Subject: Standby generator sets for our plant rooms

We build standby power plants for data centres and hospitals, and we need a diesel standby generator set for them. When the mains fails it must start by itself, take load within 10 seconds and run in parallel with its neighbours. We expect to buy 400 a year.

Each set delivers 2000 kW at 0.8 power factor, three-phase, 60 Hz, to our 12.47 kV switchgear. So that our relays can clear a fault, it must hold at least 300 A into a short circuit for ten seconds. The switchgear can feed 25 kA back into a fault at the set's terminals, and is insulated for a 95 kV impulse; please match both. Our cables come up through the floor and end in NEMA two-hole lugs, for 14.3 mm holes at 44.45 mm.

The set goes in whole, through an opening 2.7 m wide and 3.5 m high. It may be up to 8 m long, with a walkway beyond its electrical end. Our cranes lift 20 tonnes, so it must weigh less than that dry.

The rooms range from 5 to 40 °C. There is no cooling water; hot air has to leave through a duct at one end of the set. Electrical enclosures should meet IP23. The sets stand in rows, with a service aisle on the right as you look toward the duct, and routine service should be possible from there. The site supplies fuel, 24 V from batteries, a 240 V auxiliary supply and the exhaust pipework.

We can pay up to 650,000 dollars a set, ex works. How you build it, and who supplies what, is up to you.

---

**What 2000 kW asks of the engine**

Four poles at 1800 rpm give 60 Hz. Two poles would need 3600 rpm, and double the piston speed. Six would need 1200 rpm, and half as much torque again.

The engine must also cover about 85 kW of alternator losses and 75 kW for a fan, both estimates. I set it at 2190 kW, which is 11,620 N m at 1800 rpm. Sixteen cylinders of 170 bore and 190 stroke hold 69 litres, so the mean effective pressure is 4π × 11,620 / 0.069 = 21.2 bar. Twelve such cylinders would need 28 bar.

In one row at the 285 mm pitch, sixteen cylinders would lengthen the set by 8 × 285 = 2280 mm, to about 9.4 m. The limit is 8 m, so the engine is a V16.

The vee is 60°. A 45° vee would fire evenly, but the gap between the heads at the deck would shrink from about 390 to 230 mm, and the inlet manifold lies there. The price is firing intervals that alternate between 60° and 30°. A viscous damper and a rubber coupling have to deal with that. Whether they do isn't shown: the torsional vibration, and its peak torques on the coupling and the flywheel's joint, must still be calculated.

**High voltage straight from the alternator**

A 480 V alternator would carry 3000 A and need a 2500 kVA transformer. Wound for 12.47 kV, the machine carries 2500 kVA / (√3 × 12.47 kV) = 116 A and needs none. The price limit settles that.

In a short circuit the terminal voltage collapses, and a regulator fed from it would lose its supply. A permanent-magnet pilot exciter on the shaft feeds the regulator instead.

**One line, low on its rails**

Terminal box, alternator, engine and radiator stand in line. The base has two hollow rails, 305 × 102 × 10 mm. The alternator's barrel, 1076 mm across, dips between them, about 130 mm clear of their top edges. The shaft can then lie 650 mm above the floor; a barrel standing above the rails would need at least 843 mm. The rails' 10 mm walls are thin for M20 and M24 threads, so a 25 mm bar inside each rail takes the feet's bolts.

Four lugs of 25 mm S355 plate pass through both walls of the rails. If two of them share all 17 t equally, each takes 83 kN at 120 mm from the rail. The 185 mm deep tongue then sees 83,000 × 120 / (25 × 185² / 6) = 70 MPa.

**Joining two heavy shafts**

A single-bearing alternator would be shorter and cheaper, but half its rotor would hang on the crankshaft, and the uneven firing would reach it undamped. The length limit leaves room for a two-bearing machine, driven through two natural-rubber discs. At the hub, where the bond is smallest, the shear is 11,620 / (0.15 × 2 × π × 0.3 × 0.048) = 0.86 MPa. The faces follow SAE 00 and SAE 21, so other alternators can fit.

The flywheel's six M24 bolts stand on a circle of only 105 mm. At 270 kN each and a friction of 0.15 they would hold 12.8 kN m, hardly more than the mean torque. A diamond-coated shim with a friction of 0.5 raises this to about 43 kN m.

**Cylinders and hot pipes**

The estimated peak load on a piston is 360 kN. On the 135 mm crankpin, with shells 54 mm wide, that is 49 MPa. Four M24 bolts of class 12.9 hold each head with about 1090 kN (4 × 353 mm² × 770 MPa). All of it bears on a fire ring of 184 × 200 mm, at about 225 MPa.

One head serves both banks, turned round. Gears of 36:54 and 33:44 drive the camshafts at half speed.

An exhaust manifold in one piece over four heads would grow 855 mm × 12 × 10⁻⁶ × 500 K = 5 mm, while its bolt holes have 1 mm of clearance. So every cylinder has its own section, with bellows between them. Four sections feed each of the four turbochargers.

**Getting the heat into the duct**

The radiator cools both coolant and charge air. Side by side, the two sections would be 4.4 m wide. One behind the other, the fan's 45 m³/s would pass about 2.8 m² at 16 m/s. Stacked, they offer 2.2 × (1.125 + 1.287) = 5.3 m², and the air passes at 8.5 m/s. That takes height, which the opening allows.

The cores are rated for 1400 kW together, which warms the air by 1400 / (45 × 1.13) = 28 K. From a 40 °C room it leaves at 68 °C on average, and at about 74 °C behind the water cores. The alternator's losses and the fan's power add (85 + 75) / (45 × 1.13) = 3.1 K, and the engine's surface heat, not estimated yet, adds more. The sum must include it before the margin to the 83 °C at which the thermostats open is known.

A fan on the crankshaft's axis could be little more than 1 m across. A belt drives one of 1880 mm, higher up and at 900 rpm, so that its tips run at 89 m/s.

**The terminal box**

Load current hardly matters to the bars; the fault does. They are 50 × 6 mm copper, and at a lug hole 25,000 A / (35.7 × 6 mm²) = 117 A/mm². Epoxy posts hold them 130 mm off the steel, and neighbouring phase bars are 140 mm apart. A laminate cleat braces leads and cables. All power cables pass one opening in the floor, under an aluminium gland plate that their field doesn't heat.

**Processes for 400 sets a year**

- **Block and heads:** cast iron, from sand core packages. There are 6,400 heads a year but only 400 blocks. Valve seats and guides are cut in the heads' own iron, which saves 64 seat inserts a set.
- **Covers:** 6,400 crankcase covers a year pay for a pressure die. They get 5 mm walls and draft.
- **Rods and crankshaft:** the rods are drop-forged. The crankshaft is machined from a forged round, which needs no die of its own.
- **Base, casing and box:** sawn sections and laser-cut, folded steel, without special tools.
- **Bought:** turbochargers, injectors, pumps, bearings, radiator cores, fan, starters and controller.

**Order of assembly**

The base is welded first. The short engine is lowered onto it, then gets its heads, valve gear, manifolds and turbochargers. The finished alternator is lowered behind it and slid forward, so that the rubber teeth enter the drum on the flywheel. Fan drive, radiator and pipes follow, and the terminal box comes last.

**Check against the brief**

The changes called for below are not yet in the model: it still has the short posts and narrow bar spacing, no surge arresters, plain slots in the box's rear wall, and the fuel filters and grease nipples on the left.

- **2000 kW, 300 A for ten seconds:** to be tested. The estimate for the short circuit is 350 A.
- **Start by itself, load within 10 seconds, from 5 °C:** to be tested, from the mains failure onward. A 6 kW heater keeps the coolant warm, and two 9 kW starters crank the engine.
- **Parallel running:** to be tested. The rotor's poles have no damper bars, which is a weak spot here. The damping has to be worked out first; if it falls short, the pole shoes need bars.
- **25 kA and 95 kV:** 25 kA is to be tested; 95 kV is missed, going by the clearances. The least clearance to the steel is 120 mm, behind the star-point bolts. The site's lug bolts also take some of the 130 mm behind the bars. IEC 60071-2 gives 160 mm for 95 kV without an impulse test, and the 140 mm between phase bars is short of it too. Before release, taller posts and wider spacing must leave 160 mm everywhere, measured with the site's lugs bolted on; the box may have to grow for it. The stator winding needs surge arresters at the terminals as well, since IEC 60034-15 asks only 4 × 12.47 + 5 = 55 kV of it.
- **Cable lugs, floor entry:** met; two 14.3 mm holes at 44.45 mm.
- **Opening:** met; 2.38 m wide and 3.15 m high, for 2.7 by 3.5 m.
- **Length:** met; 7.12 m of the 8 m, from stop button to the bolt heads on the radiator's face.
- **Under 20 t dry:** to be tested, on a scale. The estimate is 17 t.
- **40 °C room, no cooling water:** to be tested. The fan sits low, so the top of the upper section may get less air. If that costs too much cooling, the fan must go higher or baffles must guide the air.
- **Hot air to a duct:** met for the radiator's air; it leaves through the end face, which has bolts for the duct. The alternator's warm air goes into the room first, and the fan draws it from there.
- **IP23:** missed. A hood covers the alternator's outlets, but the box's rear wall has plain 11 mm slots, which keep fingers out and let slanting spray in. It needs louvres before release.
- **Service from the right:** missed in part. Oil filter, filler, dipstick and radiator hatches are there; the fuel filters, one of the two air cleaners and the alternator's grease nipples are on the left. Before release, filters and nipples must move to the right, where the filters still need a place among the oil and water pipes, and the rear nipple's passage would run into the frame's earth stud. The buyer has to say whether the left air cleaner may be served, and the left bank's valves adjusted, from their own side.
- **650,000 dollars:** not costed. Leaving out the transformer, one head for both banks, seats in the iron, die-cast covers and untooled sheet steel all serve it. Worn valve seats will mean recutting or changing a head. How soon is open until an endurance run; if too soon, the heads need inserts.

design.py (build123d, millimetres) builds the pieces and their assembly, and ends with product, the parts list, where each made piece names the folder of its shop programs. Part 1 of 12:

FILE: design.py
"""Open diesel standby generator set: a 60 degree V16 and a four-pole alternator, 2000 kW at 12.47 kV and 1800 rpm."""

import functools
import math
from collections import Counter, namedtuple

from build123d import *
from build123d.topology import SkipClean


LEFT, RIGHT = 1, -1  # the sign of y; the set is served from the right
SIDES = (LEFT, RIGHT)
X, Y, Z = Vector(1, 0, 0), Vector(0, 1, 0), Vector(0, 0, 1)
HERE = Location()
FACING = {LEFT: HERE, RIGHT: Rot(Z=180)}  # turns a piece's +y outboard
ADD, CUT, KEEP = Mode.ADD, Mode.SUBTRACT, Mode.INTERSECT

YELLOW, BLACK, ZINC, BRIGHT = "#d69a2b paint", "#1d1d1f paint", "zinc steel", "ground steel"
STEEL, IRON, DUCTILE, ALLOY = "mild steel S235", "cast iron GJL-300", "ductile iron", "alloy steel 42CrMo4"
CASE_STEEL, CAST_ALU, TUBE_ALU = "case-hardening steel 20MnCr5", "aluminium A356", "aluminium 6061-T4"
CORE_STEEL, WINDING, DIE_ALU = "electrical steel M400-50A", "copper winding", "aluminium A380"
DRAFT, FORGE_DRAFT, DIE_WALL = 1.5, 5, 4
Tube = namedtuple("Tube", "route d wall radius")  # radius: of the bends' centre line
Port = namedtuple("Port", "d pitch depth")  # ISO 6149 threaded ports
SMALL_PORT, HOSE_PORT = Port(14, 1.5, 16), Port(18, 1.5, 18)


def sin(degrees):
    return math.sin(math.radians(degrees))


def cos(degrees):
    return math.cos(math.radians(degrees))


def tan(degrees):
    return math.tan(math.radians(degrees))


def about(size, middle=0):
    """The span of that size about a middle."""
    return middle - size / 2, middle + size / 2


def mirrored(half):
    """A symmetric outline from its half at positive u."""
    return [*half, *[(-u, *rest) for u, *rest in reversed(half) if u]]


def oblong(us, vs, r=0):
    return [(us[0], vs[0], r), (us[1], vs[0], r), (us[1], vs[1], r), (us[0], vs[1], r)]


def circle_of(x, d, count, start=0.5):
    """Points on a circle about the x axis, astride the centre lines."""
    return [(x, d / 2 * cos(360 * (k + start) / count), d / 2 * sin(360 * (k + start) / count)) for k in range(count)]


def round_x(count, start=0):
    return [Rot(X=360 * (k + start) / count) for k in range(count)]


def mouth(at, way):
    """The seat of a port that opens along way."""
    return Plane(at, z_dir=way).location


# ---- Base: x runs from the rails' rear end to the radiator's face
LENGTH, WIDTH, AXIS_Z = 7070, 2380, 650
RAIL_L, RAIL_H, RAIL_W, RAIL_WALL, RAIL_Y = 6056, 305, 102, 10, 619
RAIL_IN, RAIL_OUT = about(RAIL_W, RAIL_Y)
ON_RAIL = RAIL_H - AXIS_Z  # the rails' top, from the crank axis
WINDOW_W, WINDOW_TOP, WINDOW_R = 205, 263, 20
WINDOWS = [(350, 45), (1215, 120), (1765, 45), (2800, 120), (3425, 120), (4110, 45), (4690, 120)]  # x, sill
CROSS_X, CROSS_W, CROSS_H, CROSS_WALL = (700, 1450, 2450, 5740), 150, 100, 8
LUG_X, LUG_T, LUG_REACH, LUG_Z = (1600, 4900), 25, 200, 185
LUG_TONGUE, LUG_SLOT_R = (-130, 55), 10  # it passes both walls of its rail
LUG_SLOTS = [(about(LUG_T + 1, x), (LUG_Z + LUG_TONGUE[0] - LUG_SLOT_R, LUG_Z + LUG_TONGUE[1] + LUG_SLOT_R)) for x in LUG_X]
TAPPING_BAR_T, RAIL_BAR_X, RAIL_BAR_W, PEDESTAL_BAR_W = 25, (1120, 5480), 60, 110  # inside the hollow sections, for the feet's bolts
DRAIN_X, DRAIN_Z, DRAIN_PORT = (2675, 4520), 190, Port(27, 2, RAIL_WALL)
RAIL_TIES = [(x, WINDOW_TOP + 11) for x in (200, 500)] + [(x, 140) for x in (900, 1250, 1700, 2200, 2800, *range(3400, 5401, 400))]  # x, z: cables are tied through pairs of holes in the inner walls
SUB_X, SUB_H, SUB_T, SUB_WEB_Y = 5025, 120, 10, 1100  # the radiator's sub-base
SUB_SLOPE = (700, 950)  # from the sub-base's rear end, as the ribs
TALL_RIBS, SHORT_RIBS = (0, 220, 685), (975, 1190, 1515, 1685, 1955)
SUB_L, SUB_FLANGE = LENGTH - SUB_X, WIDTH / 2 - SUB_WEB_Y
BEAM_W, BEAM_WALL, APRON_X = 80, 6, 7010
FORK_Y, FORK_W, FORK_H, RUNNER_Y, RUNNER_W, RUNNER_WEB, RUNNER_FLANGE = 520, 200, 100, 730, 150, 6, 8
SUB = {s: Pos(SUB_X, s * (SUB_WEB_Y + SUB_FLANGE / 2), 0) for s in SIDES}
RAILS = {s: Pos(0, s * RAIL_Y, 0) for s in SIDES}
RAIL_BARS, PEDESTAL_BAR = [place * Pos(Z=RAIL_H - RAIL_WALL - TAPPING_BAR_T / 2) for place in RAILS.values()], Pos(CROSS_X[-1], 0, CROSS_H - CROSS_WALL - TAPPING_BAR_T / 2)

# ---- Engine: its origin lies on the crank axis, in the block's rear face
ENGINE_X = 2880
ENGINE = Pos(ENGINE_X, 0, AXIS_Z)
BORE, STROKE, BANK, PITCH, THROWS = 170, 190, 30, 285, 8
ROD_L, ROD_W, ROD_SPLIT, CROWN, SKIRT, WRIST_D, WRIST_BORE, WRIST_L = 400, 64, 50, 128, 65, 68, 32, 140
MAIN_D, MAIN_W, CRANKPIN_D, SHELL_T, WEIGHT_R = 160, 70, 135, 4, 185
CAP_W, CAP_H, BULKHEAD, END_FLOAT, END_CHAMFER = 340, 140, 30, 0.4, 2
SADDLE_W, CRANK_FILLET, SHELL_W, THRUST_MAIN, THRUST_D, THRUST_RECESS = 62, 8, 54, THROWS // 2, (180, 210), 2  # only the middle main locates the crankshaft
FILLET_ANGLES = range(0, 91, 15)  # the wheel that grinds the fillets is dressed through these points, within 0.07 of the arc
BIG_END_D, ROD_SHELL_X, SHELL_PIP, BIG_END_CHAMFER = CRANKPIN_D + 6, 3.5, (8, 3), 4  # shells and chamfer clear the pin's fillet
MAIN_CAP = mirrored([(CAP_W / 2, 0), (CAP_W / 2, -40), (150, -CAP_H)])
BIG_END_W, SMALL_END_W, CAP_SEAT_Y, JOURNAL_PLAY = ROD_W - 0.3, ROD_W - 8, 69, 0.1
ROD_BOLT_Y, ROD_STEP, JET_Z, JET_ANGLE = 84, 4, ROD_L - 100, 34  # the slanted joint lets the rod through its liner, and a step takes its shear
SHELL_TANG = about(8), (MAIN_D / 2 + 2, MAIN_D / 2 + 7), (0, 8)  # it keeps a bearing shell from turning
TANG_NOTCH = SHELL_TANG[0], (MAIN_D / 2 - 6, MAIN_D / 2 + 11), SHELL_TANG[2]
RING_Z, RING_H, OIL_RING_Z, OIL_RING_H, RING_DEPTH, PISTON_DRAIN_X = (CROWN - 24, CROWN - 36), 4, CROWN - 50, 6, 7, about(24)
SKIRT_PLAY, LAND_PLAY = 0.34, 1  # cold, on the diameter; under load the skirt gains 0.25 on its liner
RING_GROOVES = [*[about(RING_H + 0.1, z) for z in RING_Z], about(OIL_RING_H + 0.1, OIL_RING_Z)]
RING_GROOVE_D, LAND_H, BOWL_D, BOWL_DEPTH, RELIEF_X = BORE - 2 * RING_DEPTH - 0.4, 58, 128, 20, (52, 120)
DECK = STROKE / 2 + ROD_L + CROWN + 2
BLOCK_L = THROWS * PITCH + MAIN_W
MAIN_X = [MAIN_W / 2 + k * PITCH for k in range(THROWS + 1)]
THROW_X = [x + PITCH / 2 for x in MAIN_X[:-1]]
SOLE_Z, SOLE_Y, SOLE_T, CASE_Y, CAM_BOX_Y, CAM_BOX_Z, CAM_BOX_TOP, VALLEY_Z = -235, 430, 30, 380, 470, 240, 415, 470
LINER_FOOT, LINER_D, LINER_SEAT, LINER_RIM, JACKET = 255, 208, 195, (220, 24), (325, 572)
LINER_SEALS, SEAL_CORD, SEAL_GROOVE_D, SEAL_GROOVE_W = (296, 311), 5.3, 186.5, 7  # up the bank; the rings are squeezed by 20%
LINER_PROUD, FIRE_RING = 0.2, (184, 200)
GASKET_T, OIL_RETURN_D, LIFTING_THREAD = 1.5, 15, Port(24, 3, 50)
BLOCK_DECK, BAY_ROOF, JACKET_D = DECK - GASKET_T, LINER_FOOT + 30, 226
LIFTING_AT = [(x, s * 85) for x in (120, BLOCK_L - 120) for s in SIDES]  # in the vee's floor
FIRING_DELAY = (0, 180, 450, 630, 270, 90, 540, 360)  # by throw; the left bank fires 60 degrees after the right

# A cylinder's own frame has z up its bore and y outboard; a head's lies on the deck.
Station = namedtuple("Station", "side x cycle")  # cycle: crank degrees since it fired
STATIONS = [Station(s, x - s * ROD_W / 2, -delay - s * BANK) for s in SIDES for x, delay in zip(THROW_X, FIRING_DELAY)]
UPRIGHTS = [Pos(c.x) * FACING[c.side] for c in STATIONS]
CYLINDERS = [place * Rot(X=-BANK) for place in UPRIGHTS]
DECKS = [place * Pos(Z=DECK) for place in CYLINDERS]
BANK_DECKS = {LEFT: DECKS[:THROWS], RIGHT: DECKS[THROWS:]}
HEADS = [ENGINE * place for place in DECKS]
UP_BANK, OUT_BANK = Vector(0, sin(BANK), cos(BANK)), Vector(0, cos(BANK), -sin(BANK))  # of the left bank
HEAD_L, HEAD_IN, HEAD_OUT, HEAD_H = 276, -135, 210, 160
BASE_L, BASE_TOP, COVER_TOP, COVER_SEAT = 240, 255, 350, 320
HEAD_BOLT_AT = [(x, y) for x in (-92, 92) for y in (-100, 100)]
COVER_BOLT_AT = [(-92, 20), (92, 20)]
ROCKER_BOLT_AT = [(-82, 50), (82, 150)]  # one at each tower, astride the rocker shaft
WATER_WAYS = [(-118, 0), (118, 0)]  # from the block's jacket into the head
SIDE_GALLERY, OIL_RISER_X, OIL_RETURN = (150, 575), (ROD_W - PITCH) / 2, (96, 176)  # outboard and up the bank; over a cam journal; down to the cam bay
VENT_D, VENT_AT = 28, (-86, 178)  # the crankcase breathes through cam bay and head into the rocker box
VALVE_AT = [(a * 42, b * 34) for a in SIDES for b in SIDES]
INLET_PORT, EXHAUST_PORT, WATER_PORT = (-40, 41), (ROD_W / 2, 118), (-62, 118)  # x, z in the inboard face
INLET_W, INLET_H, EXHAUST_W, BRANCH_W = 62, 52, 48, 40  # the air enters at a mean 82 m/s; a branch leads on to the outer valve
BREATHERS, FILLER = (3, 5, 8), 10  # which stations have one
BREATHER_Y, BREATHER_H = 20, 60

# Valve gear
CAM_OUT, CAM_UP, CAM_JOURNAL, CAM_BASE, CAM_NOSE, CAM_LIFT, TAPPET_D, ROLLER_D = 170, 470, 86, 28, 16, 12, 38, 30
CAM_SHAFT_D, LOBE_W, NOSE_AT = 50, 22, CAM_BASE + CAM_LIFT - CAM_NOSE
CAM_HALF = math.degrees(math.acos((CAM_BASE - CAM_NOSE) / NOSE_AT))
(VALVE_X, VALVE_Y), VALVE_D, STEM_D, VALVE_SUNK, VALVE_L = VALVE_AT[0], 56, 10, 1.5, 240
VALVE_RECESS, THROAT_D, THROAT_L = VALVE_SUNK + 2.5, VALVE_D - 8, 14
SPRING_D, SPRING_WIRE, SPRING_L, SPRING_FREE, SPRING_COILS = 42, 5.5, 62, 72, 4.5
ROCKER_Y, ROCKER_Z, ROCKER_PAD, ROCKER_SHAFT, TOWER_X = 100, 275, 10, 32, (63, 88)
PAD_Z, INJECTOR_D, INJECTOR_TOP, INJECTOR_LUG = ROCKER_Z - ROCKER_PAD, 30, 230, (-70, 25)
INJECTOR_SEAT, INJECTOR_LEAD_X = PAD_Z - 8 - SPRING_L, VALVE_X / 2  # the solenoid's lead is sealed into a notch of the rocker base
NECK_R, STEM_R, SPRING_TOP, BRIDGE_Z = 5.85, STEM_D / 2 - 0.03, HEAD_H + SPRING_L, VALVE_L - 7
COLLET_GROOVE, COLLET_GROOVE_D = about(4, SPRING_TOP), STEM_D - 1.6
VALVE_HEAD = [(VALVE_SUNK + z, r) for z, r in ((0, VALVE_D / 2), (3, VALVE_D / 2), (8, VALVE_D / 2 - 5), (11, 11), (21, NECK_R), (26, NECK_R))]
NECK_END = VALVE_HEAD[-1][0]
TAPPET_L, TAPPET_SEAT, PUSH_ROD_D, CUP_D, CUP_DEPTH, CUP_FLAT, BALL_R = 104, 60, 18, 26, 6, 1.2, 7
PUSH_ROD_L = DECK + ROCKER_Z - BALL_R - CAM_UP - CAM_BASE - TAPPET_SEAT
ADJUSTER, ADJUSTER_SEAT = Port(16, 1.5, 20), Pos(0, CAM_OUT - ROCKER_Y, 32)  # in the rocker's tail
OIL_GROOVE_X, OIL_GROOVE_W, OIL_GROOVE_Z = (-80, 50), 5, -14  # under the rocker shaft
TRAINS = {"inlet": (-VALVE_X, 450), "injector": (0, 90), "exhaust": (VALVE_X, 270)}  # x, and the crank angle of full lift


def bank_point(out, up, side=LEFT):
    """y and z of a point that lies up a bank's bores and outboard of them."""
    p = OUT_BANK * out + UP_BANK * up
    return side * p.Y, p.Z


def cam_lift(crank_degrees):
    """The lift of a roller on a tangent cam, so many crank degrees from full lift."""
    angle, foot = abs((crank_degrees + 360) % 720 - 360) / 2, ROLLER_D / 2
    flank = math.degrees(math.atan(NOSE_AT * sin(CAM_HALF) / (CAM_BASE + foot)))
    if angle >= CAM_HALF:
        return 0
    if angle >= CAM_HALF - flank:
        return (CAM_BASE + foot) * (1 / cos(CAM_HALF - angle) - 1)
    return NOSE_AT * cos(angle) + math.sqrt((CAM_NOSE + foot) ** 2 - (NOSE_AT * sin(angle)) ** 2) - CAM_BASE - foot


def rod_tilt(station):
    return math.degrees(math.asin(STROKE / 2 * sin(station.side * station.cycle) / ROD_L))


def wrist_height(station):
    return STROKE / 2 * cos(station.cycle) + ROD_L * cos(rod_tilt(station))


def rocker_angle(lift):
    return math.degrees(math.asin(lift / (CAM_OUT - ROCKER_Y)))


ROCKER_RATIO = ROCKER_Y / (CAM_OUT - ROCKER_Y)
Train = namedtuple("Train", "name kind side place lift")
ALL_TRAINS = [Train(f"{kind} {k + 1}", kind, c.side, head * Pos(x), cam_lift(c.cycle - peak)) for k, (c, head) in enumerate(zip(STATIONS, HEADS)) for kind, (x, peak) in TRAINS.items()]
VALVE_TRAINS = [t for t in ALL_TRAINS if t.kind != "injector"]
INJECTOR_TRAINS = [t for t in ALL_TRAINS if t.kind == "injector"]
LIFTERS = [t.place * Pos(0, CAM_OUT, CAM_UP + CAM_BASE - DECK + t.lift) for t in ALL_TRAINS]
ROCKERS = [t.place * Pos(0, ROCKER_Y, ROCKER_Z) * Rot(X=rocker_angle(t.lift)) for t in ALL_TRAINS]
VALVES = [(t.kind, t.place * Pos(0, s * VALVE_Y, -t.lift * ROCKER_RATIO)) for t in VALVE_TRAINS for s in SIDES]
SPRING_LIFTS = {"Valve spring": 0, "Valve spring half open": cam_lift(60), "Valve spring open": cam_lift(30)}
ALL_SEATS = [(t, t.place * Pos(0, s * VALVE_Y, HEAD_H)) for t in VALVE_TRAINS for s in SIDES] + [(t, t.place * Pos(Z=INJECTOR_SEAT)) for t in INJECTOR_TRAINS]
SPRING_SEATS = {name: [(t, seat) for t, seat in ALL_SEATS if math.isclose(t.lift, lift, abs_tol=0.01)] for name, lift in SPRING_LIFTS.items()}
PISTONS = [ENGINE * cylinder * Pos(Z=wrist_height(c)) for c, cylinder in zip(STATIONS, CYLINDERS)]
RODS = [piston * Rot(X=rod_tilt(c)) * Pos(Z=-ROD_L) for c, piston in zip(STATIONS, PISTONS)]
ROD_CAPS = [place * Rot(X=ROD_SPLIT) for place in RODS]
CRANK_THROWS = [Pos(x) * Rot(X=delay) for x, delay in zip(THROW_X, FIRING_DELAY)]
CRANK_WEB = mirrored([(150, -WEIGHT_R), (150, -60, 15), (98, 0, 60), (80, STROKE / 2 + 85, 80)])  # the counterweights are one with the webs
MAINS = [ENGINE * Pos(x) for x in MAIN_X]
CAM_AT = {s: Vector(bank_point(CAM_OUT, CAM_UP, s)) for s in SIDES}
CAMS = {s: ENGINE * Pos(0, at.X, at.Y) for s, at in CAM_AT.items()}
END_RISERS = [CYLINDERS[k] * Pos(OIL_RISER_X + PITCH, SIDE_GALLERY[0], BLOCK_DECK) for k in (THROWS - 1, THROWS)]  # to each camshaft's ninth journal
CRANK_DOORS = [Pos(x) * FACING[s] * Pos(0, CASE_Y, 0) for s in SIDES for x in THROW_X]
CAM_DOORS = [place * Pos(0, CAM_BOX_Y, 328) for place in UPRIGHTS]
DOOR_W, DOOR_T, CRANK_WINDOW, CAM_WINDOW = 246, 16, (200, 260), (196, 110)
FILLER_AT, FILLER_TOP, FILLER_PORT = (-58, 62), 10, Port(60, 2, 24)

# ---- Gear trains at both ends of the block
MODULE, CRANK_TEETH, WHEEL_TEETH, PINION_TEETH, CAM_TEETH, IDLER_TEETH = 6, 36, 54, 33, 44, 72
PLATE_T, CASE_WALL, BACKLASH, RELIEF_W = 20, 16, 0.4, 3
INNER_GEARS, OUTER_GEARS, FRONT_GEARS = (-64, -24), (-108, -68), (BLOCK_L + 24, BLOCK_L + 64)
GEAR_W, GEAR_SEAT, CAM_SEAT, WHEEL_SEAT, PUMP_SEAT = 40, 165, 60, 110, 40
CRANK_COLLAR, COLLAR_GAP, CAM_COLLAR = 176, 6, 68  # the gears' shoulders
TIMING_KEY, TIMING_KEY_X, TIMING_KEY_DEPTHS = (25, 12, 8), 8, (5, 3.3)  # DIN 6885: keyways in shaft and hub
INDEX_R, INDEX_D, SENSOR_GAP = 108, 12, 1  # a hole in the cam gear passes the timing sensor once a cycle
STUB_D, STUB_SEAT, STUB_DEPTH, STUB_HEAD, STUB_END = 70, 60, 36, 90, -122
REAR_STUB, FRONT_STUB = (-OUTER_GEARS[0] - 10, -STUB_END), (FRONT_GEARS[1] - BLOCK_L, FRONT_GEARS[1] - BLOCK_L + 10)  # journal, and length from the block
SEAL_D, SEAL_OD, SEAL_W, GALLERY_Z = 160, 190, 15, 350
PUMP_AT = {LEFT: Vector(520, -90), RIGHT: Vector(-595, 250)}  # oil pump, water pump


def idler_between(far, near_teeth, far_teeth):
    """The upper place for a gear that meshes with the crank's gear and one at far; the teeth are the sums of each pair."""
    a, b = MODULE * near_teeth / 2, MODULE * far_teeth / 2
    along, way = (a * a - b * b + far.length ** 2) / (2 * far.length), far.normalized()
    return way * along + Z.cross(way) * math.copysign(math.sqrt(a * a - along * along), far.X)


def meshed(turn, teeth, line, other_teeth):
    """How far a gear is turned that meshes with one turned by turn; line leads from that one to it."""
    bearing = math.degrees(math.atan2(line.Y, line.X))
    return bearing + 180 + (180 + (bearing - turn) * teeth) / other_teeth


def gear_place(x, at, turn=0):
    return ENGINE * Pos(x, at.X, at.Y) * Rot(X=turn)


REAR_IDLER_AT = {s: idler_between(CAM_AT[s], CRANK_TEETH + WHEEL_TEETH, PINION_TEETH + CAM_TEETH) for s in SIDES}
FRONT_IDLER_AT = {s: idler_between(PUMP_AT[s], CRANK_TEETH + IDLER_TEETH, CRANK_TEETH + IDLER_TEETH) for s in SIDES}
REAR_IDLER_TURN = {s: meshed(0, CRANK_TEETH, REAR_IDLER_AT[s], WHEEL_TEETH) for s in SIDES}
FRONT_IDLER_TURN = {s: meshed(0, CRANK_TEETH, FRONT_IDLER_AT[s], IDLER_TEETH) for s in SIDES}
CAM_TURN = {s: meshed(REAR_IDLER_TURN[s], PINION_TEETH, CAM_AT[s] - REAR_IDLER_AT[s], CAM_TEETH) for s in SIDES}
PUMP_TURN = {s: meshed(FRONT_IDLER_TURN[s], IDLER_TEETH, PUMP_AT[s] - FRONT_IDLER_AT[s], CRANK_TEETH) for s in SIDES}
SIDE_GALLERIES = [bank_point(*SIDE_GALLERY, s) for s in SIDES]
REAR_STUBS, FRONT_STUBS = ([gear_place(x, at, math.degrees(math.atan2(GALLERY_Z - at.Y, -at.X))) for at in places.values()] for x, places in ((0, REAR_IDLER_AT), (BLOCK_L, FRONT_IDLER_AT)))
PUMPS = {s: gear_place(BLOCK_L, PUMP_AT[s]) for s in SIDES}
PUMP_PILOT, PUMP_FLANGE_D, PUMP_CIRCLE, PUMP_EARS = 232, 246, 264, {s: Rot(X=-45 * s) for s in SIDES}  # a pump comes out with its gear
CRANK_GEARS = [ENGINE * Pos(x) for x in (OUTER_GEARS[0], FRONT_GEARS[0])]
IDLER_WHEELS = [gear_place(OUTER_GEARS[0], REAR_IDLER_AT[s], REAR_IDLER_TURN[s]) for s in SIDES]
CAM_GEARS = [gear_place(INNER_GEARS[0], CAM_AT[s], CAM_TURN[s]) for s in SIDES]
TIMING_KEYS = [place * Pos(TIMING_KEY_X, 0, d / 2 - TIMING_KEY_DEPTHS[0]) for places, d in ((CRANK_GEARS, GEAR_SEAT), (IDLER_WHEELS, WHEEL_SEAT), (CAM_GEARS, CAM_SEAT)) for place in places]
TIMING_SENSOR = CAMS[RIGHT] * mouth((0, -INDEX_R, 0), X)

# ---- Flywheel end
SAE_FACE, SAE_PILOT, SAE_CIRCLE = -263, 787.4, 850.9  # SAE 00 housing
DISC_PILOT, DISC_CIRCLE = 673.1, 641.4  # SAE 21 flywheel
REAR_CASE_X, REAR_CASE_Y, BELL_D = -130, 555, 960
REAR_CASE = mirrored([(SOLE_Y, SOLE_Z, 30), (REAR_CASE_Y, -150, 30), (REAR_CASE_Y, 500, 120)])
FLYWHEEL_SEAT, FLYWHEEL_D, FLYWHEEL_WEB, FLYWHEEL_RIM, RING_SEAT, SHIM_T = -150, 732, 45, 296, 640, 0.2
RING_MODULE, RING_TEETH, STARTER_TEETH, RING_GEAR, STARTER_THROW, STARTER_PILOT = 5, 151, 17, (-200, -168), 34, 100
STARTER_AT = [Vector(cos(a), sin(a)) * (RING_MODULE * (RING_TEETH + STARTER_TEETH) / 2) for a in (-14, 14)]
STARTER_PLACES = [Pos(0, at.X, at.Y) for at in STARTER_AT]
STARTERS = [ENGINE * place for place in STARTER_PLACES]
SOLENOID_AT, SOLENOID_D, STUD_L, CABLE_LUG_T, PILLAR_NUT_TOP = (146, 20), 66, 28, 4, 44
PLUS_STUD, MINUS_STUD, START_STUD = Pos(210, *SOLENOID_AT), Pos(320, 66, 0), Pos(50, *SOLENOID_AT) * Rot(Z=180)
STARTER_EYE = Pos(120, *SOLENOID_AT) * Pos(Y=SOLENOID_D / 2 + 8)  # for a cable tie
STUD_FUSES, FUSE_AT, FUSE_H = STARTERS[0] * PLUS_STUD * Pos(PILLAR_NUT_TOP), [(60, -16), (60, 16)], 24
FLYWHEEL_SECTION = [(FLYWHEEL_SEAT - SHIM_T, 25), (FLYWHEEL_SEAT - SHIM_T, SEAL_D / 2 + 0.02), (FLYWHEEL_SEAT + 6, SEAL_D / 2 + 0.02), (FLYWHEEL_SEAT + 6, 110), (FLYWHEEL_SEAT - 4, 130),
                    (FLYWHEEL_SEAT - 4, RING_SEAT / 2 - 0.03, -2), (RING_GEAR[0], RING_SEAT / 2 - 0.03), (RING_GEAR[0], FLYWHEEL_D / 2), (SAE_FACE - 8, FLYWHEEL_D / 2),
                    (SAE_FACE - 8, DISC_PILOT / 2), (SAE_FACE, DISC_PILOT / 2), (SAE_FACE, FLYWHEEL_RIM), (FLYWHEEL_SEAT - FLYWHEEL_WEB, FLYWHEEL_RIM - 3, -12), (FLYWHEEL_SEAT - FLYWHEEL_WEB, 25)]
FOOT_T, REAR_FOOT_X, FOOT_SPREAD, FOOT_SEAT_X = 30, (REAR_CASE_X - PLATE_T) / 2, 190, 75
REAR_FEET = [ENGINE * Pos(REAR_FOOT_X) * FACING[s] * Pos(0, REAR_CASE_Y, 0) for s in SIDES]
MODULE_BOX, MODULE_SOCKETS = ENGINE * Pos(REAR_FOOT_X, -REAR_CASE_Y, 370), [(x, -24, 105) for x in (-90, 10)]

# ---- Front end, oil pan and cooler
FRONT_CASE_X = (BLOCK_L + PLATE_T, BLOCK_L + 160)
FRONT_TOP, NOSE_X, FRONT_FOOT_X = 620, BLOCK_L + 185, sum(FRONT_CASE_X) / 2
FRONT_CASE = [(-440, SOLE_Z, 30), (-520, -60, 60), (-525, 65, 20), (-735, 150, 90), (-735, 390, 110), (-450, 430, 60), (-200, FRONT_TOP, 40),
              (200, FRONT_TOP, 40), (450, 430, 60), (545, 260, 60), (545, 60, 20), (660, 10, 80), (660, SOLE_Z, 80)]
PAN_Y, PAN_LID, PAN_FLOOR, PAN_T, PAN_END_X = 500, 25, -455, 6, 25  # the floor lies above the drain valve
DOWEL_D, DOWEL_L, DOWEL_AT = 16, 60, [(s * 250, SOLE_Z + 24) for s in SIDES]  # they locate front plate and housing on the block
COOLER_X, COOLER_AT, COOLER_D, COOLER_FEET = (675, 1900), (-520, 110), 175, (MAIN_X[3], MAIN_X[6])
COOLER = ENGINE * Pos(0, *COOLER_AT)
WATER_INLET_Z, WATER_PIPE_D, CHEST_PIPE_D, CHEST_RISE, SOCKET = 207, 76, 90, 35, 20
PUMP_OUTLET, COOLER_INLET_X, PUMP_INLET = (2130, -570, 390), 1770, (2220, 125)
SUCTION_Z, SUCTION_D, SUCTION_END = -30, 114, 2640
FILTER, FILTER_D, FILTER_Y = ENGINE * Pos(2490, 0, 830), 230, (-540, 300)
OIL_PIPE_D, OIL_INLET_Y = 42, -420
FUEL_FILTERS = ENGINE * Pos(FRONT_FOOT_X, 545, 190)
FRONT_DEPTH, PUMP_BOSS_H, GALLERY_D, GALLERY_GROOVE, GALLERY_END = FRONT_CASE_X[1] - FRONT_CASE_X[0], 16, 30, 10, MAIN_X[0] - 8
GALLERY_GROOVES = {(GALLERY_GROOVE, 0): [*REAR_IDLER_AT.values()], (BLOCK_L - GALLERY_GROOVE, BLOCK_L): [*FRONT_IDLER_AT.values(), *SIDE_GALLERIES]}  # floor and face: where they lead
OIL_DROP_X = FRONT_CASE_X[1] - 32  # where the filtered oil goes down to the gallery
OIL_PUMP_FACE, OIL_PUMP_IN, OIL_PUMP_OUT, OIL_RISE_X = BLOCK_L - 230, (464, 5), (540, -178), 1745
PICKUP_X, GROMMET_D, DIPSTICK_AT, PAN_DRAIN = 1600, 62, (480, -452), (70, -250)
CHARGER = PUMPS[LEFT] * Pos(PLATE_T + FRONT_DEPTH + PUMP_BOSS_H)
CHARGER_PILOT, QUILL_D, HEATER_PORT, BYPASS_D, BYPASS_X, NECK_L = 60, 20, Port(48, 2, 20), 42, 2562, 45
SUCTION_ELBOW = ENGINE * Pos(PUMP_INLET[0], PUMP_AT[RIGHT].X, SUCTION_Z)
WATER_CHEST = ENGINE * Pos(THROW_X[0], -CASE_Y, WATER_INLET_Z)
CHEST_PIPE = (COOLER_AT[0] + CASE_Y, COOLER_AT[1] + CHEST_RISE - WATER_INLET_Z, COOLER_X[0] + SOCKET - THROW_X[0])  # y, z and end
ELBOW_BACK, ELBOW_W, ELBOW_SEAT_X, FILTER_POST_W, KEEL_Z = -70, 124, 60, 110, -150

# ---- Top of the engine: manifolds, turbochargers and air pipes
INLET_X, INLET_TOP, INLET_NECK, RETURN_D = (50, BLOCK_L - 50), 707, (1900, 1150), 168
EXHAUST_AT, EXHAUST_D, WATER_AT, WATER_D, FLANGE_T = (165, 885), 136, (290, 1000), 80, 14
INLET_WELLS, WELL_D = [(x, 0) for x in MAIN_X[2:-1:2]], 44  # for the inlet manifold's inner bolts
BELLOWS_L, EXHAUST_WALL = 72, 8  # each cylinder has its own section of exhaust manifold, which grows by 1.7
EXHAUST_SECTIONS = {s: [ENGINE * Pos(x) * FACING[s] for x in THROW_X] for s in SIDES}
SECTION_DECK, SECTION_END = Pos(-THROW_X[0]) * DECKS[0], (PITCH - BELLOWS_L) / 2
EXHAUST_BELLOWS = [ENGINE * Pos(x, s * EXHAUST_AT[0], EXHAUST_AT[1]) for s in SIDES for k, x in enumerate(MAIN_X) if k % 4]
BEAD_AT, BEAD_W, BEAD_H = 24, 12, 2.5  # from the end of a charge-air pipe
TURBO_X, TURBO_Z, TURBO_FOOT, TURBINE_Y, COMPRESSOR_Y = (420, 420 + 4 * PITCH), 1150, -150, 112, 400
TURBO_INLET, TURBO_OUTLET, TURBINE_OUTLET, CARTRIDGE_Y, CARTRIDGE_W = 130, 110, 130, 290, 110
V_BAND_D, V_FLANGE_T, COMPRESSOR_TOP = 150, 8, 172
TURBOS = [ENGINE * Pos(x, 0, TURBO_Z) * FACING[s] for s in SIDES for x in TURBO_X]
COLLECTOR_Z, COLLECTOR_END, CHARGE_D, OUTLET_TOP = 1405, 1790, 127, 165
COLLECTOR_BANDS = (30, 7, (110, 200, 440, 650)), (70, 15, (900, 1022))  # width, rise, places
COLLECTOR_MOUTH = TURBO_Z + COMPRESSOR_TOP - COLLECTOR_Z
INLET_SECTION = mirrored([(85, VALLEY_Z + 12, 25), bank_point(HEAD_IN - 14, DECK - 10), bank_point(HEAD_IN, DECK + 4), bank_point(HEAD_IN, DECK + 76), (175, INLET_TOP, 30)])
BAND_W, BAND_T, BAND_GAP = 40, 4, 96  # the gap is an angle
AIR_Y, AIR_D, AIR_WALL, AIR_X, STUB_Y, STUB_WALL = 590, 203, 3, (285, 2180), 458, 5
AIR_PIPES = {s: ENGINE * Pos(0, s * AIR_Y, TURBO_Z) for s in SIDES}
STAYED, BRACKETED, STAY_T, STAY_Y, BRACKET_Y, STAY_BOLT_Z = (1, 6, 9, 13), (7, 15), 8, 668, 712, 215  # stations with a stay, and with a bracket
CLEANER_D, CLEANER_T, CLEANER_X, CLEANER_Y, CLEANER_NECK, CRADLE_X, CRADLE_W, SHELF_Z = 570, 2, -555, 420, -160, -435, 400, 835
AIR_CAP_T, CRADLE_T, SHELF_T = 3, 8, 10
LID_X, LID_SLIT, LID_WINDOWS = (-75, 30), 6, 6
LID_WINDOW = mirrored([(66, 140, 15), (102, 202, 15), (0, 226, 150)])  # the air's way in, at 21 m/s
CLEANERS = [ENGINE * Pos(CLEANER_X, s * CLEANER_Y, TURBO_Z) for s in SIDES]
THERMOSTAT, THERMOSTAT_L, THERMOSTAT_W, THERMOSTAT_NECK = ENGINE * Pos(2410, 0, 1080), 140, 730, 430
FUME_D, FUEL_RAIL, FUEL_RAIL_Z, OIL_LINE_D, OIL_LINE_Z = 45, 28, 105, 20, 360
FUEL_WAY_D, FUEL_WAY_Z, FUEL_PORT_X, FUEL_RAIL_X = 16, 7, 25, (-100, (THROWS - 1) * PITCH + 100)
FUEL_PORTS_AT, FUEL_SEAL, FUEL_SEAL_SEAT = [(FUEL_PORT_X + k * PITCH, FUEL_WAY_Z) for k in range(THROWS)], (8, 2), (12, 1.5)  # an O-ring's bore and cord, and its recess
DRAIN_FLANGE, DRAIN_BOLTS_APART = (32, 72, 10), 50
FUEL_RAIL_SECTION = oblong((0, FUEL_RAIL), about(40), 4)
TUBE_GRIP = 0.06
THERMOSTAT_Y, THERMOSTAT_TOP, THERMOSTAT_SEAT, THERMOSTAT_PORT, DIVIDER = 180, 58, 80, Port(90, 2, 14), (-46, -34)
THERMOSTAT_DROP, BYPASS_Y = WATER_AT[1] + AXIS_Z - THERMOSTAT.position.Z, -290
SPEED_PICKUP = ENGINE * Pos(sum(RING_GEAR) / 2, 0, BELL_D / 2 + 4)  # the sensors' seats
OIL_SENSOR = ENGINE * Pos(FRONT_CASE_X[1] + 6, 0, 560) * Rot(Y=90)
WATER_SENSOR = THERMOSTAT * Pos(THERMOSTAT_L / 2 + 6, -BYPASS_Y, THERMOSTAT_DROP) * Rot(Y=90)
FUEL_RAILS = [ENGINE * place * Pos(0, HEAD_OUT, FUEL_RAIL_Z) for place in (DECKS[0], DECKS[-1])]
OIL_LINE_X = {(s, turbo): MAIN_X[main] - s * ROD_W / 2 for s in SIDES for turbo, main in zip(TURBO_X, (2, 5))}  # down between two heads


def oil_line_route(side, turbo):
    """From a turbocharger's bearings down to the cam bay, whose socket is the origin of x and z."""
    x = OIL_LINE_X[side, turbo]
    pad, clear = (turbo - x + math.copysign(reach, x - turbo) for reach in (CARTRIDGE_W / 2, 190))
    route = [(pad, CARTRIDGE_Y, TURBO_Z), (clear, CARTRIDGE_Y, TURBO_Z), (clear, 440, 985), (0, 560, 920), (0, 650, 720), (0, 618, 490), (0, 560, OIL_LINE_Z), (0, CAM_BOX_Y - 12, OIL_LINE_Z)]
    return [(px, side * y, z - OIL_LINE_Z) for px, y, z in route]


# The engine's bent tubes
FILTER_X, _, FILTER_Z = (ENGINE.inverse() * FILTER).position
FILTER_SEAT = (112, 170), (FRONT_TOP + 16 - FILTER_Z, FRONT_TOP + 40 - FILTER_Z)  # milled for its foot's bolts
BREATHER_TOP, UNDER_PAN_LID = DECK + COVER_TOP + BREATHER_H, -390
OIL_LINES = {key: Tube(oil_line_route(*key), OIL_LINE_D, 2, 45) for key in OIL_LINE_X}
OIL_LINE_PLACES = {key: ENGINE * Pos(x, 0, OIL_LINE_Z) for key, x in OIL_LINE_X.items()}
TURBO_FLANGES = [OIL_LINE_PLACES[key] * Pos(line.route[0]) * Rot(Z=90 if line.route[1][0] < line.route[0][0] else -90) for key, line in OIL_LINES.items()]
BLOCK_FLANGES = [place * FACING[side] * Pos(Y=CAM_BOX_Y) for (side, _), place in OIL_LINE_PLACES.items()]

# The oil and water pipes end in screwed unions with O-ring face seals
UNION_L, OIL_PORT, PICKUP_PORT, COOLANT_PORT, COOLER_NECK = 40, Port(48, 2, 20), Port(60, 2, 20), Port(80, 2, 20), COOLER_D / 2 + 14
OIL_UNIONS = [mouth((OIL_PUMP_FACE, *OIL_PUMP_OUT), -X), mouth((OIL_RISE_X, -OIL_PUMP_OUT[0], COOLER_AT[1] - COOLER_D / 2 - SOCKET), -Z),
              mouth((COOLER_X[1], *COOLER_AT), X), mouth((FILTER_X, OIL_INLET_Y, FILTER_Z - FILTER_D / 2 - 15), -Z)]  # pump, cooler in and out, filter
PICKUP_UNION = mouth((OIL_PUMP_FACE, *OIL_PUMP_IN), -X)
WATER_UNIONS = [mouth(PUMP_OUTLET, -X), mouth((COOLER_INLET_X, PUMP_OUTLET[1], COOLER_AT[1] + COOLER_NECK), Z)]  # pump, cooler
PIPE_CLAMPS = [ENGINE * Pos(2200, s * OIL_PUMP_OUT[0], UNDER_PAN_LID) * FACING[s] for s in SIDES]


def on_union(seat):
    """Where a tube is welded to the union on this seat."""
    return tuple((seat * Pos(Z=UNION_L)).position)


PUMP_PIPE = Tube([on_union(WATER_UNIONS[0]), (COOLER_INLET_X, *PUMP_OUTLET[1:]), on_union(WATER_UNIONS[1])], WATER_PIPE_D, 4, 115)
OIL_PIPE = Tube([on_union(OIL_UNIONS[2]), (2030, *COOLER_AT), (2030, -680, 250), (2030, -680, 490), (2260, -680, 570), (FILTER_X, OIL_INLET_Y, 570), on_union(OIL_UNIONS[3])], OIL_PIPE_D, 3, 65)
OIL_SUCTION = Tube([on_union(PICKUP_UNION), (PICKUP_X, *OIL_PUMP_IN), (PICKUP_X, OIL_PUMP_IN[0], PAN_FLOOR + 30)], 54, 2, 110)
OIL_DELIVERY = Tube([on_union(OIL_UNIONS[0]), (1980, *OIL_PUMP_OUT), *[(x, s * OIL_PUMP_OUT[0], UNDER_PAN_LID) for x, s in ((1980, LEFT), (BLOCK_L + 40, LEFT), (BLOCK_L + 40, RIGHT), (OIL_RISE_X, RIGHT))],
                     on_union(OIL_UNIONS[1])], OIL_PIPE_D, 3, 65)  # round the pan's front
FUME_TUBE = Tube([(0, *bank_point(BREATHER_Y, BREATHER_TOP - SOCKET)), (0, *bank_point(BREATHER_Y, BREATHER_TOP + 95)), (-215, 715, 850), (-36, 680, 96)], FUME_D, 2.5, 72)
FUEL_WAYS = [(ENGINE.inverse() * rail * Pos(x, FUEL_RAIL / 2, FUEL_WAY_Z)).position + X * SOCKET for rail, x in zip(FUEL_RAILS, FUEL_RAIL_X)]
FUEL_CROSSOVER = Tube([FUEL_WAYS[0], *[(-40, p.Y, p.Z) for p in FUEL_WAYS], FUEL_WAYS[1]], FUEL_WAY_D, 1.5, 40)

# The ports of the engine's hoses
FUEL_HEAD, FUEL_CANS = (about(350), (0, 165), (260, 305)), [(x, 110) for x in (-115, 0, 115)]
FUEL_INLET = FUEL_FILTERS * mouth((FUEL_HEAD[0][1], 110, sum(FUEL_HEAD[2]) / 2), X)  # for the site's line
PRIMARY_OUT, SECONDARY_IN = (FUEL_FILTERS * mouth((FUEL_HEAD[0][0], y, sum(FUEL_HEAD[2]) / 2), -X) for y in (140, 95))
SECONDARY_OUT = FUEL_FILTERS * mouth((95, 110, FUEL_HEAD[2][1] + 30), -X)
TRANSFER_IN, TRANSFER_OUT = (PUMPS[LEFT] * mouth((x, 60, 0), Y) for x in (-305, -260))
RAIL_INLET, RAIL_OUTLET = (rail * mouth((x, FUEL_RAIL / 2, FUEL_WAY_Z), X * s) for rail, x, s in zip(FUEL_RAILS, reversed(FUEL_RAIL_X), SIDES))
FEED_GAPS = [Pos(MAIN_X[main] - s * ROD_W / 2) * FACING[s] * Rot(X=-BANK) for s in SIDES for main in (1, 6)]  # between two heads, by each turbocharger
OIL_DRAIN = ENGINE * mouth((*PAN_DRAIN, PAN_FLOOR), -Z)
COOLANT_DRAIN = COOLER * mouth((1420, -10, -COOLER_D / 2 - 6), -Z)
DRAIN_VALVES = [mouth((x, 14 - RAIL_OUT, DRAIN_Z), Y) for x in DRAIN_X]

# ---- Alternator: its origin lies on the shaft, in the barrel's rear end
VOLTS, AMPS, HERTZ, FIELD_AMPS, EXCITER_AMPS, PILOT_VOLTS = 12470, 116, 60, 110, 6, 60
ARMATURE_AMPS = round(FIELD_AMPS * math.sqrt(2 / 3))
ALTERNATOR_X = 790
ALTERNATOR = Pos(ALTERNATOR_X, 0, AXIS_Z)
BARREL_D, BARREL_L, BARREL_T, END_RING, SHIELD_T, SHIELD_CIRCLE = 1076, 1576, 10, 40, 25, 1010
BARREL_BORE = BARREL_D - 2 * BARREL_T
SAE_X = ENGINE_X + SAE_FACE - ALTERNATOR_X
ALT_FOOT_X, ALT_FOOT_Y, ALT_FOOT_W, ALT_FOOT_T, GUSSET_T, GUSSET_TOP = (150, 1130), 650, 210, 35, 20, 130
HOOD_X, HOOD_Y, HOOD_TOP, HOOD_EAVE, HOOD_HEM, HOOD_T, HOOD_WALL_T = 1312, 590, 600, 260, -35, 3, 6
GUARD_D, GUARD_X, GUARD_T, GUARD_SLIT = 940, (BARREL_L + 60, SAE_X - 2), 3, 2
OUTLET_W, OUTLET_ANGLES = 12, [s * (20 + 2.5 * k) for s in SIDES for k in range(25)]  # air slots under the hood
# Active parts
CORE_X, CORE_L, STATOR_D, STATOR_BORE, AIR_GAP, STATOR_BARS, STATOR_BAR, CLAMP_RING_T = 290, 750, 960, 620, 8, 6, (40, 50), 20
FRAME_PILOT, CAST_STOCK = STATOR_D + 4, 4
Slots = namedtuple("Slots", "count width inner outer overhang")  # radii; overhang: the coils' ends
STATOR_SLOTS, ARMATURE_SLOTS, FIELD_SLOTS = Slots(60, 18, 316, 390, 190), Slots(18, 14, 105, 134, 30), Slots(10, 40, 148, 175, 30)
POLES, POLE_W, POLE_SHOE, COIL_BUILD, COIL_SPAN, COIL_EYE = 4, 180, 310, 48, (145, 238), 15
WEDGE_L, WEDGE_FLANK = 200, POLE_W / 2 + COIL_BUILD
WEDGE_SIDE = [(WEDGE_FLANK, COIL_SPAN[0] + 10), (WEDGE_FLANK, COIL_SPAN[1]), (POLE_SHOE / 2, COIL_SPAN[1])]
WEDGE, WEDGE_DUCT = [*WEDGE_SIDE, *[(v, u) for u, v in reversed(WEDGE_SIDE)]], [(154, 160), (154, 218), (218, 154), (160, 154)]
SHAFT_D, FAN_SEAT, HUB_SEAT, EXCITER_SEAT, RECTIFIER_SEAT, PILOT_SEAT = 220, 200, 140, 90, 80, 70
DRIVE_BEARING, REAR_BEARING = (150, 225, 35, 2.1), (110, 240, 50, 3)  # 6030 and 6322: bore, outside, width, corner
REAR_BEARING_X, BEARING_FLOAT, CAP_SPIGOT, BLOWER_X, BLOWER_D, BLOWER_HUB = -8, 2, 6, (1340, 1500), 840, 80
DRIVE_BEARING_X, BEARING_CAP_X = BARREL_L - REAR_BEARING_X - BEARING_FLOAT - DRIVE_BEARING[2], REAR_BEARING_X + REAR_BEARING[2]
DRIVE_RING, DRIVE_SHIELD = ALTERNATOR * Pos(BARREL_L - END_RING), ALTERNATOR * Pos(BARREL_L) * Rot(Z=180)
EXCITER_X, EXCITER_L, EXCITER_D, EXCITER_BORE, EXCITER_END, EXCITER_TIE = -200, 90, 400, 280, -450, (-300, 70)
RECTIFIER_X, RECTIFIER_L, RECTIFIER_STUD_R, PILOT_X, PILOT_L, PILOT_D = -330, 36, 120, -425, 50, 260
HUB_X, HUB_D, HUB_KEY, HUB_KEY_X, HUB_KEY_DEPTHS = (1660, 1800), 300, (125, 36, 20), 8, (12, 8.4)  # DIN 6885: keyways in shaft and hub
DISC_X, DISC_W, DRUM_BORE, DRUM_TEETH = (1690, 1748), 48, 510, 24
BETWEEN_POLES, LEAD_BORE_D, LEAD_BORE_X, LEAD_HOLE_D = Rot(X=45), 30, (-205, 60), 25  # the field's leads pass the bearing inside the shaft
GREASE_PORT, GREASE_WAY_D, SPACE_HEATER_PORT = Port(10, 1, 12), 8, Port(27, 2, SHIELD_T)
GREASE_NIPPLES = [ALTERNATOR * Rot(X=-120) * Pos(x, 0, BARREL_D / 2 - 1) for x in about(BARREL_L + SHIELD_T, BARREL_L / 2)]
SPACE_HEATER, FRAME_STUD = (ALTERNATOR * mouth((-SHIELD_T, y, z), -X) for y, z in ((-215, -370), (-295, -170)))

# ---- Radiator: its origin lies on the floor, under the middle of the fan wall's front face
RADIATOR_X = 6060
RADIATOR = Pos(RADIATOR_X, 0, 0)
CASING_L, CASING_Y, CASING_TOP, HEIGHT = 1005, 1110, 3125, 3148  # the side walls' length, outer face and top
WALL_T, SHEET_T = 5, 4
INSIDE_Y = CASING_Y - WALL_T
CORE_SPAN, CORE_W, TUBE_ROWS, TANK_WALL = (750, CASING_L - WALL_T), 1100, 23, 10
TANKS = {"bottom": (SUB_H + SHEET_T, 250), "water": (1375, 1492), "cool air": (1498, 1685), "hot air": (2972, 3112)}  # the lower section cools the water, the upper the charge air
FACE_RAILS = {"bottom": (SUB_H, 250), "water": (1375, 1492), "cool air": (1498, 1685), "hot air": (2972, HEIGHT)}
DOUBLERS = {"top": (2504, CASING_TOP), "upper": (2188, 2496), "middle": (1387, 1725)}
HATCH_X, HATCH_Z, HATCH_W, HATCH_H = 570, (400, 1107, 1957), 260, 285
SPLICE_Y, SPLICE_Z, SPLICE_W = (-740, 0, 740), 1495, 110
CORNER_LEG, CORNER_Y = 235, 1140
CORNERS = [RADIATOR * Pos(CASING_L + WALL_T / 2, s * (CORNER_Y - CORNER_LEG / 2), z + way * (CORNER_LEG / 2 - 30)) * Rot(X=45 * s * way)
           for s in SIDES for z, way in ((250, 1), (1375, -1), (1685, 1), (2972, -1))]
FOOT_ANGLE_X, FOOT_ANGLE_T, SEAL_ANGLE_X, BRACE_LUG_T = (20, 790), 6, (690, CORE_SPAN[0]), 20
BRACE_FOOT, BRACE_HEAD, BRACE_W, BRACE_DEPTH, BRACE_T, BRACE_Y = (5135, RAIL_H), (6040, 2320), 135, 70, 6, 1120
BRACE_ANGLE = math.degrees(math.atan2(BRACE_HEAD[1] - BRACE_FOOT[1], BRACE_HEAD[0] - BRACE_FOOT[0]))
BRACE_L = math.dist(BRACE_FOOT, BRACE_HEAD)
BRACE = Pos(BRACE_FOOT[0], 0, BRACE_FOOT[1]) * Rot(Y=-BRACE_ANGLE)  # x runs up the brace
HEADER_AT, HEADER_BOLTS_APART = (372, 2865), (470, 86)  # x and z
HEADER = RADIATOR * Pos(HEADER_AT[0], 0, HEADER_AT[1])
HEADER_D, HEADER_WALL, HEADER_END_T = 168, 4, 16  # 44 litres, for 22 of expansion
FILLER_NECK_D, FILLER_NECK_Z = 72, (HEADER_D / 2 - 40, CASING_TOP + 3 - HEADER_AT[1])  # it dips in, so that an air cushion stays
TANK_NECK_L, TANK_BOSS = 70, 42

# ---- Fan and its drive
FAN_Z, FAN_D, FAN_BLADES, TIP_GAP, FAN_X, FAN_HUB_L, SHROUD_L, FAN_GUARD_D, FAN_GUARD_X = 1300, 1880, 8, 15, 6110, 110, 230, 1950, 5800
FAN_GUARD_T, FAN_GUARD_RIM, FAN_GUARD_SIDE, SEAM = 3, 30, FAN_GUARD_D * tan(22.5), 1  # the guard is an octagon
CRANK_PULLEY_D, FAN_PULLEY_D, PULLEY_X, BELT_RIBS, RIB_PITCH = 300, 600, (5530, 5650), 6, 17.5
FAN_SHAFT_D, FAN_SHAFT_END, FAN_KEY, KEY_END_R, KEY_DEPTHS = 80, 75, (90, 20, 12), 9.95, (7.5, 4.9)  # DIN 6885: keyways in shaft and hub
DAMPER_D, DAMPER_W, DAMPER_WEB, NOSE_PILOT = 520, 70, 20, 50
BELT_GUARD_X, BELT_GUARD_Y, BELT_GUARD_Z, BELT_GUARD_R, BELT_GUARD_T = (5505, 5687), 375, (-295, FAN_Z - AXIS_Z + 335), 300, 3
GUARD_SPACER_D, GUARD_SPACER_WALL = 20, 3
BELT_GUARD = mirrored([(BELT_GUARD_Y, BELT_GUARD_Z[0]), (BELT_GUARD_Y, BELT_GUARD_Z[1], BELT_GUARD_R)])
POST_X, POST_Y, POST_W, POST_WALL, POST_FOOT_T, PLATFORM_T = CROSS_X[-1], 230, 100, 10, 15, 25
BLOCK_HEIGHT, BLOCK_BOLTS_APART = 88.9, 232  # UCP216
PLATFORM_Z = FAN_Z - BLOCK_HEIGHT
PLATFORM_Y, FAN_STAY_T, FAN_STAY_X, FAN_STAY_FOOT = 400, 12, FRONT_CASE_X[1] + 10, (360, 480)  # two stays to the engine raise the pedestal's first mode to 38 Hz; the fan turns at 15
VEE_W, VEE_DEPTH, VEE_ANGLE, RIB_H = 15.2, 15, 40, 13  # 5V (15J)
PILLOW_BLOCKS = [Pos(x, 0, FAN_Z) for x in (POST_X, 5985)]
BELT_BAND, JOCKEY_D, TENSIONER_ARM, TENSIONER_L = 4, 200, 170, 75
TENSIONER = Pos(BELT_GUARD_X[1], -POST_Y, AXIS_Z + 62) * Rot(X=-10)  # its pulley presses on the back of the slack run, and takes up the 46 that fitting needs
PEG_D, PEG_L, PEG_AT = 10, 12, (0, 35)
JOCKEY = TENSIONER * Pos(PULLEY_X[0] - BELT_GUARD_X[1], 0, TENSIONER_ARM)

# ---- Pipes between engine and radiator
HOSE_GAP, WALL_HOSE_X = 20, 5970
OUTER_END, INNER_END = about(HOSE_GAP, WALL_HOSE_X)

CHARGE_START = (ENGINE * Pos(COLLECTOR_END + HOSE_GAP, COMPRESSOR_Y, COLLECTOR_Z)).position
TANK_BACK = RADIATOR_X + CORE_SPAN[0]
RISER_X, RISER_Y, RISER_HOSE_Z, HOT_AIR_Z, RETURN_Z = 5580, 700, 2585, 3042, 2540
TOP_WATER_Y, TOP_WATER_Z, BOTTOM_WATER_Y, BOTTOM_WATER_Z = 900, 2110, -440, 191
TANK_NECK_X = TANK_BACK - TANK_NECK_L
TANK_HOSE_X, TANK_PIPE_X, WATER_DROP_X, RETURN_RISE_X = TANK_NECK_X - HOSE_GAP / 2, TANK_NECK_X - HOSE_GAP, 6430, 6390
TANK_Z = {name: sum(span) / 2 for name, span in TANKS.items()}
FUEL_BLOCK, FUEL_COOLER, FUEL_HOSE_D, FUEL_PORTS = Pos(4700, -RAIL_Y, RAIL_H), RADIATOR * Pos(0, -900, 430), 26, (22, 52)
FUEL_RETURN, FUEL_OUTLET = FUEL_BLOCK * Pos(5, 0, 75), FUEL_BLOCK * mouth((5, -30, FUEL_PORTS[0]), -Y)  # from the engine, and to the site's tank
SEAL_ANGLES = [RADIATOR * Pos(Z=746.5) * turn * Pos(Y=INSIDE_Y) for turn in round_x(2)]
FOOT_LUGS = [Pos(BRACE_FOOT[0], s * (BRACE_Y - BRACE_LUG_T / 2), RAIL_H) for s in SIDES]
HEAD_LUGS = [Pos(RADIATOR_X - SHEET_T, s * (BRACE_Y - BRACE_LUG_T / 2), BRACE_HEAD[1]) for s in SIDES]
FAN_KEY_X = (PULLEY_X[0] + 15, FAN_X + 10)
PULLEY_W = PULLEY_X[1] - PULLEY_X[0]
RIB_X = [PULLEY_W / 2 + (k - (BELT_RIBS - 1) / 2) * RIB_PITCH for k in range(BELT_RIBS)]


def pipe(d, wall, radius, *points):
    """A tube whose first point is its origin."""
    return Tube([Vector(p) - Vector(points[0]) for p in points], d, wall, radius)


def bead_seats(tube, start):
    """Where the beads lie on a tube that begins at start."""
    return [start * mouth(end, end - before) * Pos(Z=-BEAD_AT) for end, before in (tube.route[:2], tube.route[:-3:-1])]


RETURN_END, SUCTION_START = (ENGINE * Pos(INLET_NECK[0], 0, INLET_NECK[1] + HOSE_GAP)).position, (ENGINE * Pos(SUCTION_END + HOSE_GAP, PUMP_AT[RIGHT].X, SUCTION_Z)).position
THERMOSTAT_X, _, THERMOSTAT_Z = THERMOSTAT.position
RETURN_TUBE = (RETURN_D, 5.5, 265)
CHARGE_PIPES = {s: pipe(CHARGE_D, 4, 200, *[(CHARGE_START.X + x, s * CHARGE_START.Y, CHARGE_START.Z) for x in (0, 170)], *[(RISER_X, s * RISER_Y, z) for z in (CHARGE_START.Z, RISER_HOSE_Z - HOSE_GAP / 2)]) for s in SIDES}
